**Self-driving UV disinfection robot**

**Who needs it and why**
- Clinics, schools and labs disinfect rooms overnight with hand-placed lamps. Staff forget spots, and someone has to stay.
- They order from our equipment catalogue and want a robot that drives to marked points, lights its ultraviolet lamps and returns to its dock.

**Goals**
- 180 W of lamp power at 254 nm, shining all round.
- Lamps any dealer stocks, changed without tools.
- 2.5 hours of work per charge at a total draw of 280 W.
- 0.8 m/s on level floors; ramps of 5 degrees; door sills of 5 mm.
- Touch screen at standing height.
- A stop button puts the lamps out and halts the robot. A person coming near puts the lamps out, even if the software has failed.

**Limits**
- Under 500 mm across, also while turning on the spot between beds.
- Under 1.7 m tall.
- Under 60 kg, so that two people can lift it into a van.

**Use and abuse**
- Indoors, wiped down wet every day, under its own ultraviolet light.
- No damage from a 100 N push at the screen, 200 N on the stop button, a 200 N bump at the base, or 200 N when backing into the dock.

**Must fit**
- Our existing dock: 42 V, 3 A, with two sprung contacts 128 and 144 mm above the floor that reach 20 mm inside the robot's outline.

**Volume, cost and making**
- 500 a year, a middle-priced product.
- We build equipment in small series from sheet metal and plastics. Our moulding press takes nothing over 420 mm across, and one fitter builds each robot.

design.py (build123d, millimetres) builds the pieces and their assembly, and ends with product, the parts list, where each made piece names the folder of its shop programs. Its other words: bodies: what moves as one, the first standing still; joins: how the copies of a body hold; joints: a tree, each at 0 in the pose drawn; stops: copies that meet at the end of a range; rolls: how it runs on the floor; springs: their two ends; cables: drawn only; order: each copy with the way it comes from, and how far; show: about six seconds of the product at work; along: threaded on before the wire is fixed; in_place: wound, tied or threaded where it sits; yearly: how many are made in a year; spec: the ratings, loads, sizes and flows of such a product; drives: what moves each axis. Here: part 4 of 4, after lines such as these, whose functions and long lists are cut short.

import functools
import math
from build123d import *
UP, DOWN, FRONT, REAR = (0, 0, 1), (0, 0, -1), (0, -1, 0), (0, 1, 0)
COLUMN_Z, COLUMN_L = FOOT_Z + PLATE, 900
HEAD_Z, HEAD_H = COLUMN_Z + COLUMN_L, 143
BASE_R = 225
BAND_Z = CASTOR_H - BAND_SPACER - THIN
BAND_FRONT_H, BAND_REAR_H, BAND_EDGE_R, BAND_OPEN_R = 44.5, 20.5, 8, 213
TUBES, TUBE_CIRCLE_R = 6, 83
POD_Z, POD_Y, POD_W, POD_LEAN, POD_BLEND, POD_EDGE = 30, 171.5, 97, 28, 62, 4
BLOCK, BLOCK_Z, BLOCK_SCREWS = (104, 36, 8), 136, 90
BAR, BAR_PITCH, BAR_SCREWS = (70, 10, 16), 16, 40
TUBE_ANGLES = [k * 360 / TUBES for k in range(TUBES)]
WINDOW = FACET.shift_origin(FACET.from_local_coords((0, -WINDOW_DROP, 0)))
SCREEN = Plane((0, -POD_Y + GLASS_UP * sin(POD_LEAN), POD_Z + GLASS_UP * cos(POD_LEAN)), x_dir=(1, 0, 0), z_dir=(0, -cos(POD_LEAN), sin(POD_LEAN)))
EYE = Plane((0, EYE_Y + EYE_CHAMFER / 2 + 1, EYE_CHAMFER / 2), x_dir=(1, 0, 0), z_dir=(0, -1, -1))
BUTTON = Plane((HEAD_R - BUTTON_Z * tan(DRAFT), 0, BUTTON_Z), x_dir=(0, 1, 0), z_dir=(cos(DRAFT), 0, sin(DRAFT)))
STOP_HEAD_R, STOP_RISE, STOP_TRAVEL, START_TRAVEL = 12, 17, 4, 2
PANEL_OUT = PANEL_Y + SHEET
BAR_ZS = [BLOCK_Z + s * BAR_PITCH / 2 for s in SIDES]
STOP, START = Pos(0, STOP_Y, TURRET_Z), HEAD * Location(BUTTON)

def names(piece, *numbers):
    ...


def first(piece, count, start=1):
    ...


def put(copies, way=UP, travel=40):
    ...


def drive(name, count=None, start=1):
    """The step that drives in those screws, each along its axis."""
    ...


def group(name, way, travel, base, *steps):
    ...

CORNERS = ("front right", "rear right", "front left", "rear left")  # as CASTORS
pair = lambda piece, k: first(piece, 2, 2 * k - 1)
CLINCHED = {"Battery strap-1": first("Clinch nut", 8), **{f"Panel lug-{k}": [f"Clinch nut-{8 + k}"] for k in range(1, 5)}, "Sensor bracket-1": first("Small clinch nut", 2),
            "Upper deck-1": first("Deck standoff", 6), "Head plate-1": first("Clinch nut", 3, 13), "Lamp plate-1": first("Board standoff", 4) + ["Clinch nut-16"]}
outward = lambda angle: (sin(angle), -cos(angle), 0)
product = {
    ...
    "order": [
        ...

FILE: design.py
        *group("front skirt", FRONT, 120, "Front skirt-1", put("Window-1", WINDOW.z_dir, 20)),
        put("Slot liner-1", UP, 60), drive("Skirt screw"),
        put("Band-1", DOWN, 130), drive("Band screw"),
        *[put([f"Castor {part}-{k}" for part in ("plate", "fork", "wheel")], DOWN, 110) for k in range(1, 5)],
        drive("Castor screw"),

        *group("upper deck", UP, 40, "Upper deck-1", put(CLINCHED["Upper deck-1"], DOWN), put(pair("Deck grommet", 2)), put("Power board-1"), drive("Board screw", 6), put(first("Ballast", 3)), drive("Ballast screw"),
               put(["Router-1", "Camera coupler-1"]), drive("Router screw"), put(first("Column post", TUBES)), drive("Column screw", TUBES),
               *group("light ring", UP, 180, "Ring carrier-1", {"put": ["LED strip-1"], "in_place": "wound"}, put("Light ring-1", DOWN)), drive("Carrier screw")),
        drive("Neck screw", 4, 5),
        # The ribs stand in a jig while the reflectors slide in; each lower lamp lead is put through its reflector's grommet beforehand.
        *group("column", UP, 40, "Foot plate-1", put(first("Sleeved grommet", 2)), put("Drain barb-1", DOWN), put("Earth washer-1", DOWN), put("Ring terminal-3", DOWN), drive("Earth screw"),
               *[step for k in range(1, TUBES + 1) for step in group(f"rib {k}", UP, 40, f"Rib-{k}", put(f"Rib dowel-{k}", DOWN), put(f"Rib dowel-{k + TUBES}"))], drive("Rib screw", 2 * TUBES),
               *[step for k, a in enumerate(TUBE_ANGLES, 1) for step in group(f"reflector {k}", UP, COLUMN_L + 20, f"Reflector-{k}", put(f"Trough grommet-{k}", outward(a), 15))],
               put(first("Lamp holder", TUBES), UP, COLUMN_L + 20), drive("Foot holder screw")),
        put(first("Column screw", TUBES, TUBES + 1), UP, COLUMN_L + 20),  # the column's leads are now plugged into board, ballasts, router and coupler
        *group("dome", UP, COLUMN_L + 160, "Dome-1", put("Collar-1"), drive("Collar screw")),
        put(first("Dome screw", TUBES), UP, COLUMN_L + 20),
        *group("head plate", UP, 40, "Head plate-1", put(CLINCHED["Head plate-1"], DOWN), put(["Head grommet-1", *first("Lead grommet", 2)]), put(first("Lamp standoff", 3)),
               put("Speaker-1"), drive("Speaker screw"), put(first("Speaker nut", 4)), put(first("Presence radar", 3)), drive("Radar screw")),
        drive("Rib screw", 2 * TUBES, 2 * TUBES + 1),
        *[put([f"UV lamp-{k}", *names("UV lamp cap", k, k + TUBES)], UP, COLUMN_L + 30) for k in range(1, TUBES + 1)],
        *group("lamp plate", UP, 40, "Lamp plate-1", put("Lamp plate grommet-1"), put(CLINCHED["Lamp plate-1"], DOWN), put(["Stop coupler-1", "Camera coupler-2", "Lamp standoff-4"]),
               *[put([f"Sprung holder-{k}", f"Holder plunger-{k}"], DOWN) for k in range(1, TUBES + 1)], drive("Top holder screw")),
        drive("Lamp plate screw"), put("Loom clip-1"), drive("Clip screw", 1, 3), put("Interface board-1"), drive("Board screw", 4, 7),
        *group("chin", UP, 70, "Chin-1", put("Person sensor-1", -EYE.z_dir), put(["USB socket-1", "Microphone-1"])), drive("Chin screw"),
        *group("head", UP, 160, "Head shell-1", put(first("Insert", 4), DOWN, 150), put(["Display glass-1", "Display panel-1"], SCREEN.z_dir),
               put(["Stop button-1", "Stop button head-1"], UP, 50), put("Stop button nut-1", DOWN, 150), put(["Start button-1", "Start button cap-1"], BUTTON.z_dir, 50), put("Start button nut-1", -BUTTON.z_dir, 40),
               *group("turret", UP, 30, "Turret-1", put("Ceiling camera-1"), drive("Camera screw"), put("Turret glass-1")), drive("Turret screw"), put(first("Head standoff", 4), DOWN, 150)),
        drive("Head screw"),
        put("Battery-1", REAR, 330),
        *group("rear panel", REAR, 140, "Rear panel-1", put(first("Battery pad", 2), FRONT), put("Contact block-1", REAR), drive("Block screw"), put(first("Bar sleeve", 4), REAR), put(first("Charging bar", 2), REAR),
               put(first("Ring terminal", 2), FRONT), drive("Bar screw"), put(["Fan frame-1", "Fan rotor-1"], FRONT), drive("Fan screw"), put("Rear ranger-1", FRONT), drive("Ranger screw"),
               put(["Main switch-1", "Network port-1", "Adapter socket-1"], REAR), put("Adapter socket nut-1", FRONT)),
        drive("Panel screw"),
    ],
    "show": [
        {"move": {"start": START_TRAVEL}, "seconds": 0.3},
        {"move": {"start": 0, **{f"{corner} swivel": 180 for corner in CORNERS}, "lidar": 360}, "seconds": 0.8},
        {"move": {"roll": 500, "lidar": 1440}, "seconds": 1.6},
        {"light": True, "move": {"lidar": 2160}, "seconds": 1},
        {"move": {"roll": 1000, "lidar": 3240, "right suspension": 5, "left suspension": 5}, "seconds": 1.6},
        {"move": {"right suspension": 0, "left suspension": 0, "lidar": 3600}, "seconds": 0.6},
    ],
    "spec": {"size": [450, 450, 1542], "grams": 52000, "volts": 37, "watts": 280, "run_hours": 2.5,
             "loads": [{"on": "Head shell-1", "newtons": 100, "way": list(REAR), "at": [0, -POD_Y, HEAD_Z + POD_Z]},  # a shove; the robot rolls away or tips under less
                       {"on": "Stop button-1", "newtons": 200, "way": list(DOWN), "at": list(STOP.position)},
                       {"on": "Charging bar-1", "newtons": 200, "way": list(FRONT), "at": [0, PANEL_OUT + BLOCK[2] + BAR[2], BAR_ZS[0]]},  # backing into the dock
                       {"on": "Band-1", "newtons": 200, "way": list(REAR), "at": [0, -BASE_R, BAND_Z + BAND_FRONT_H / 2]}]},
}
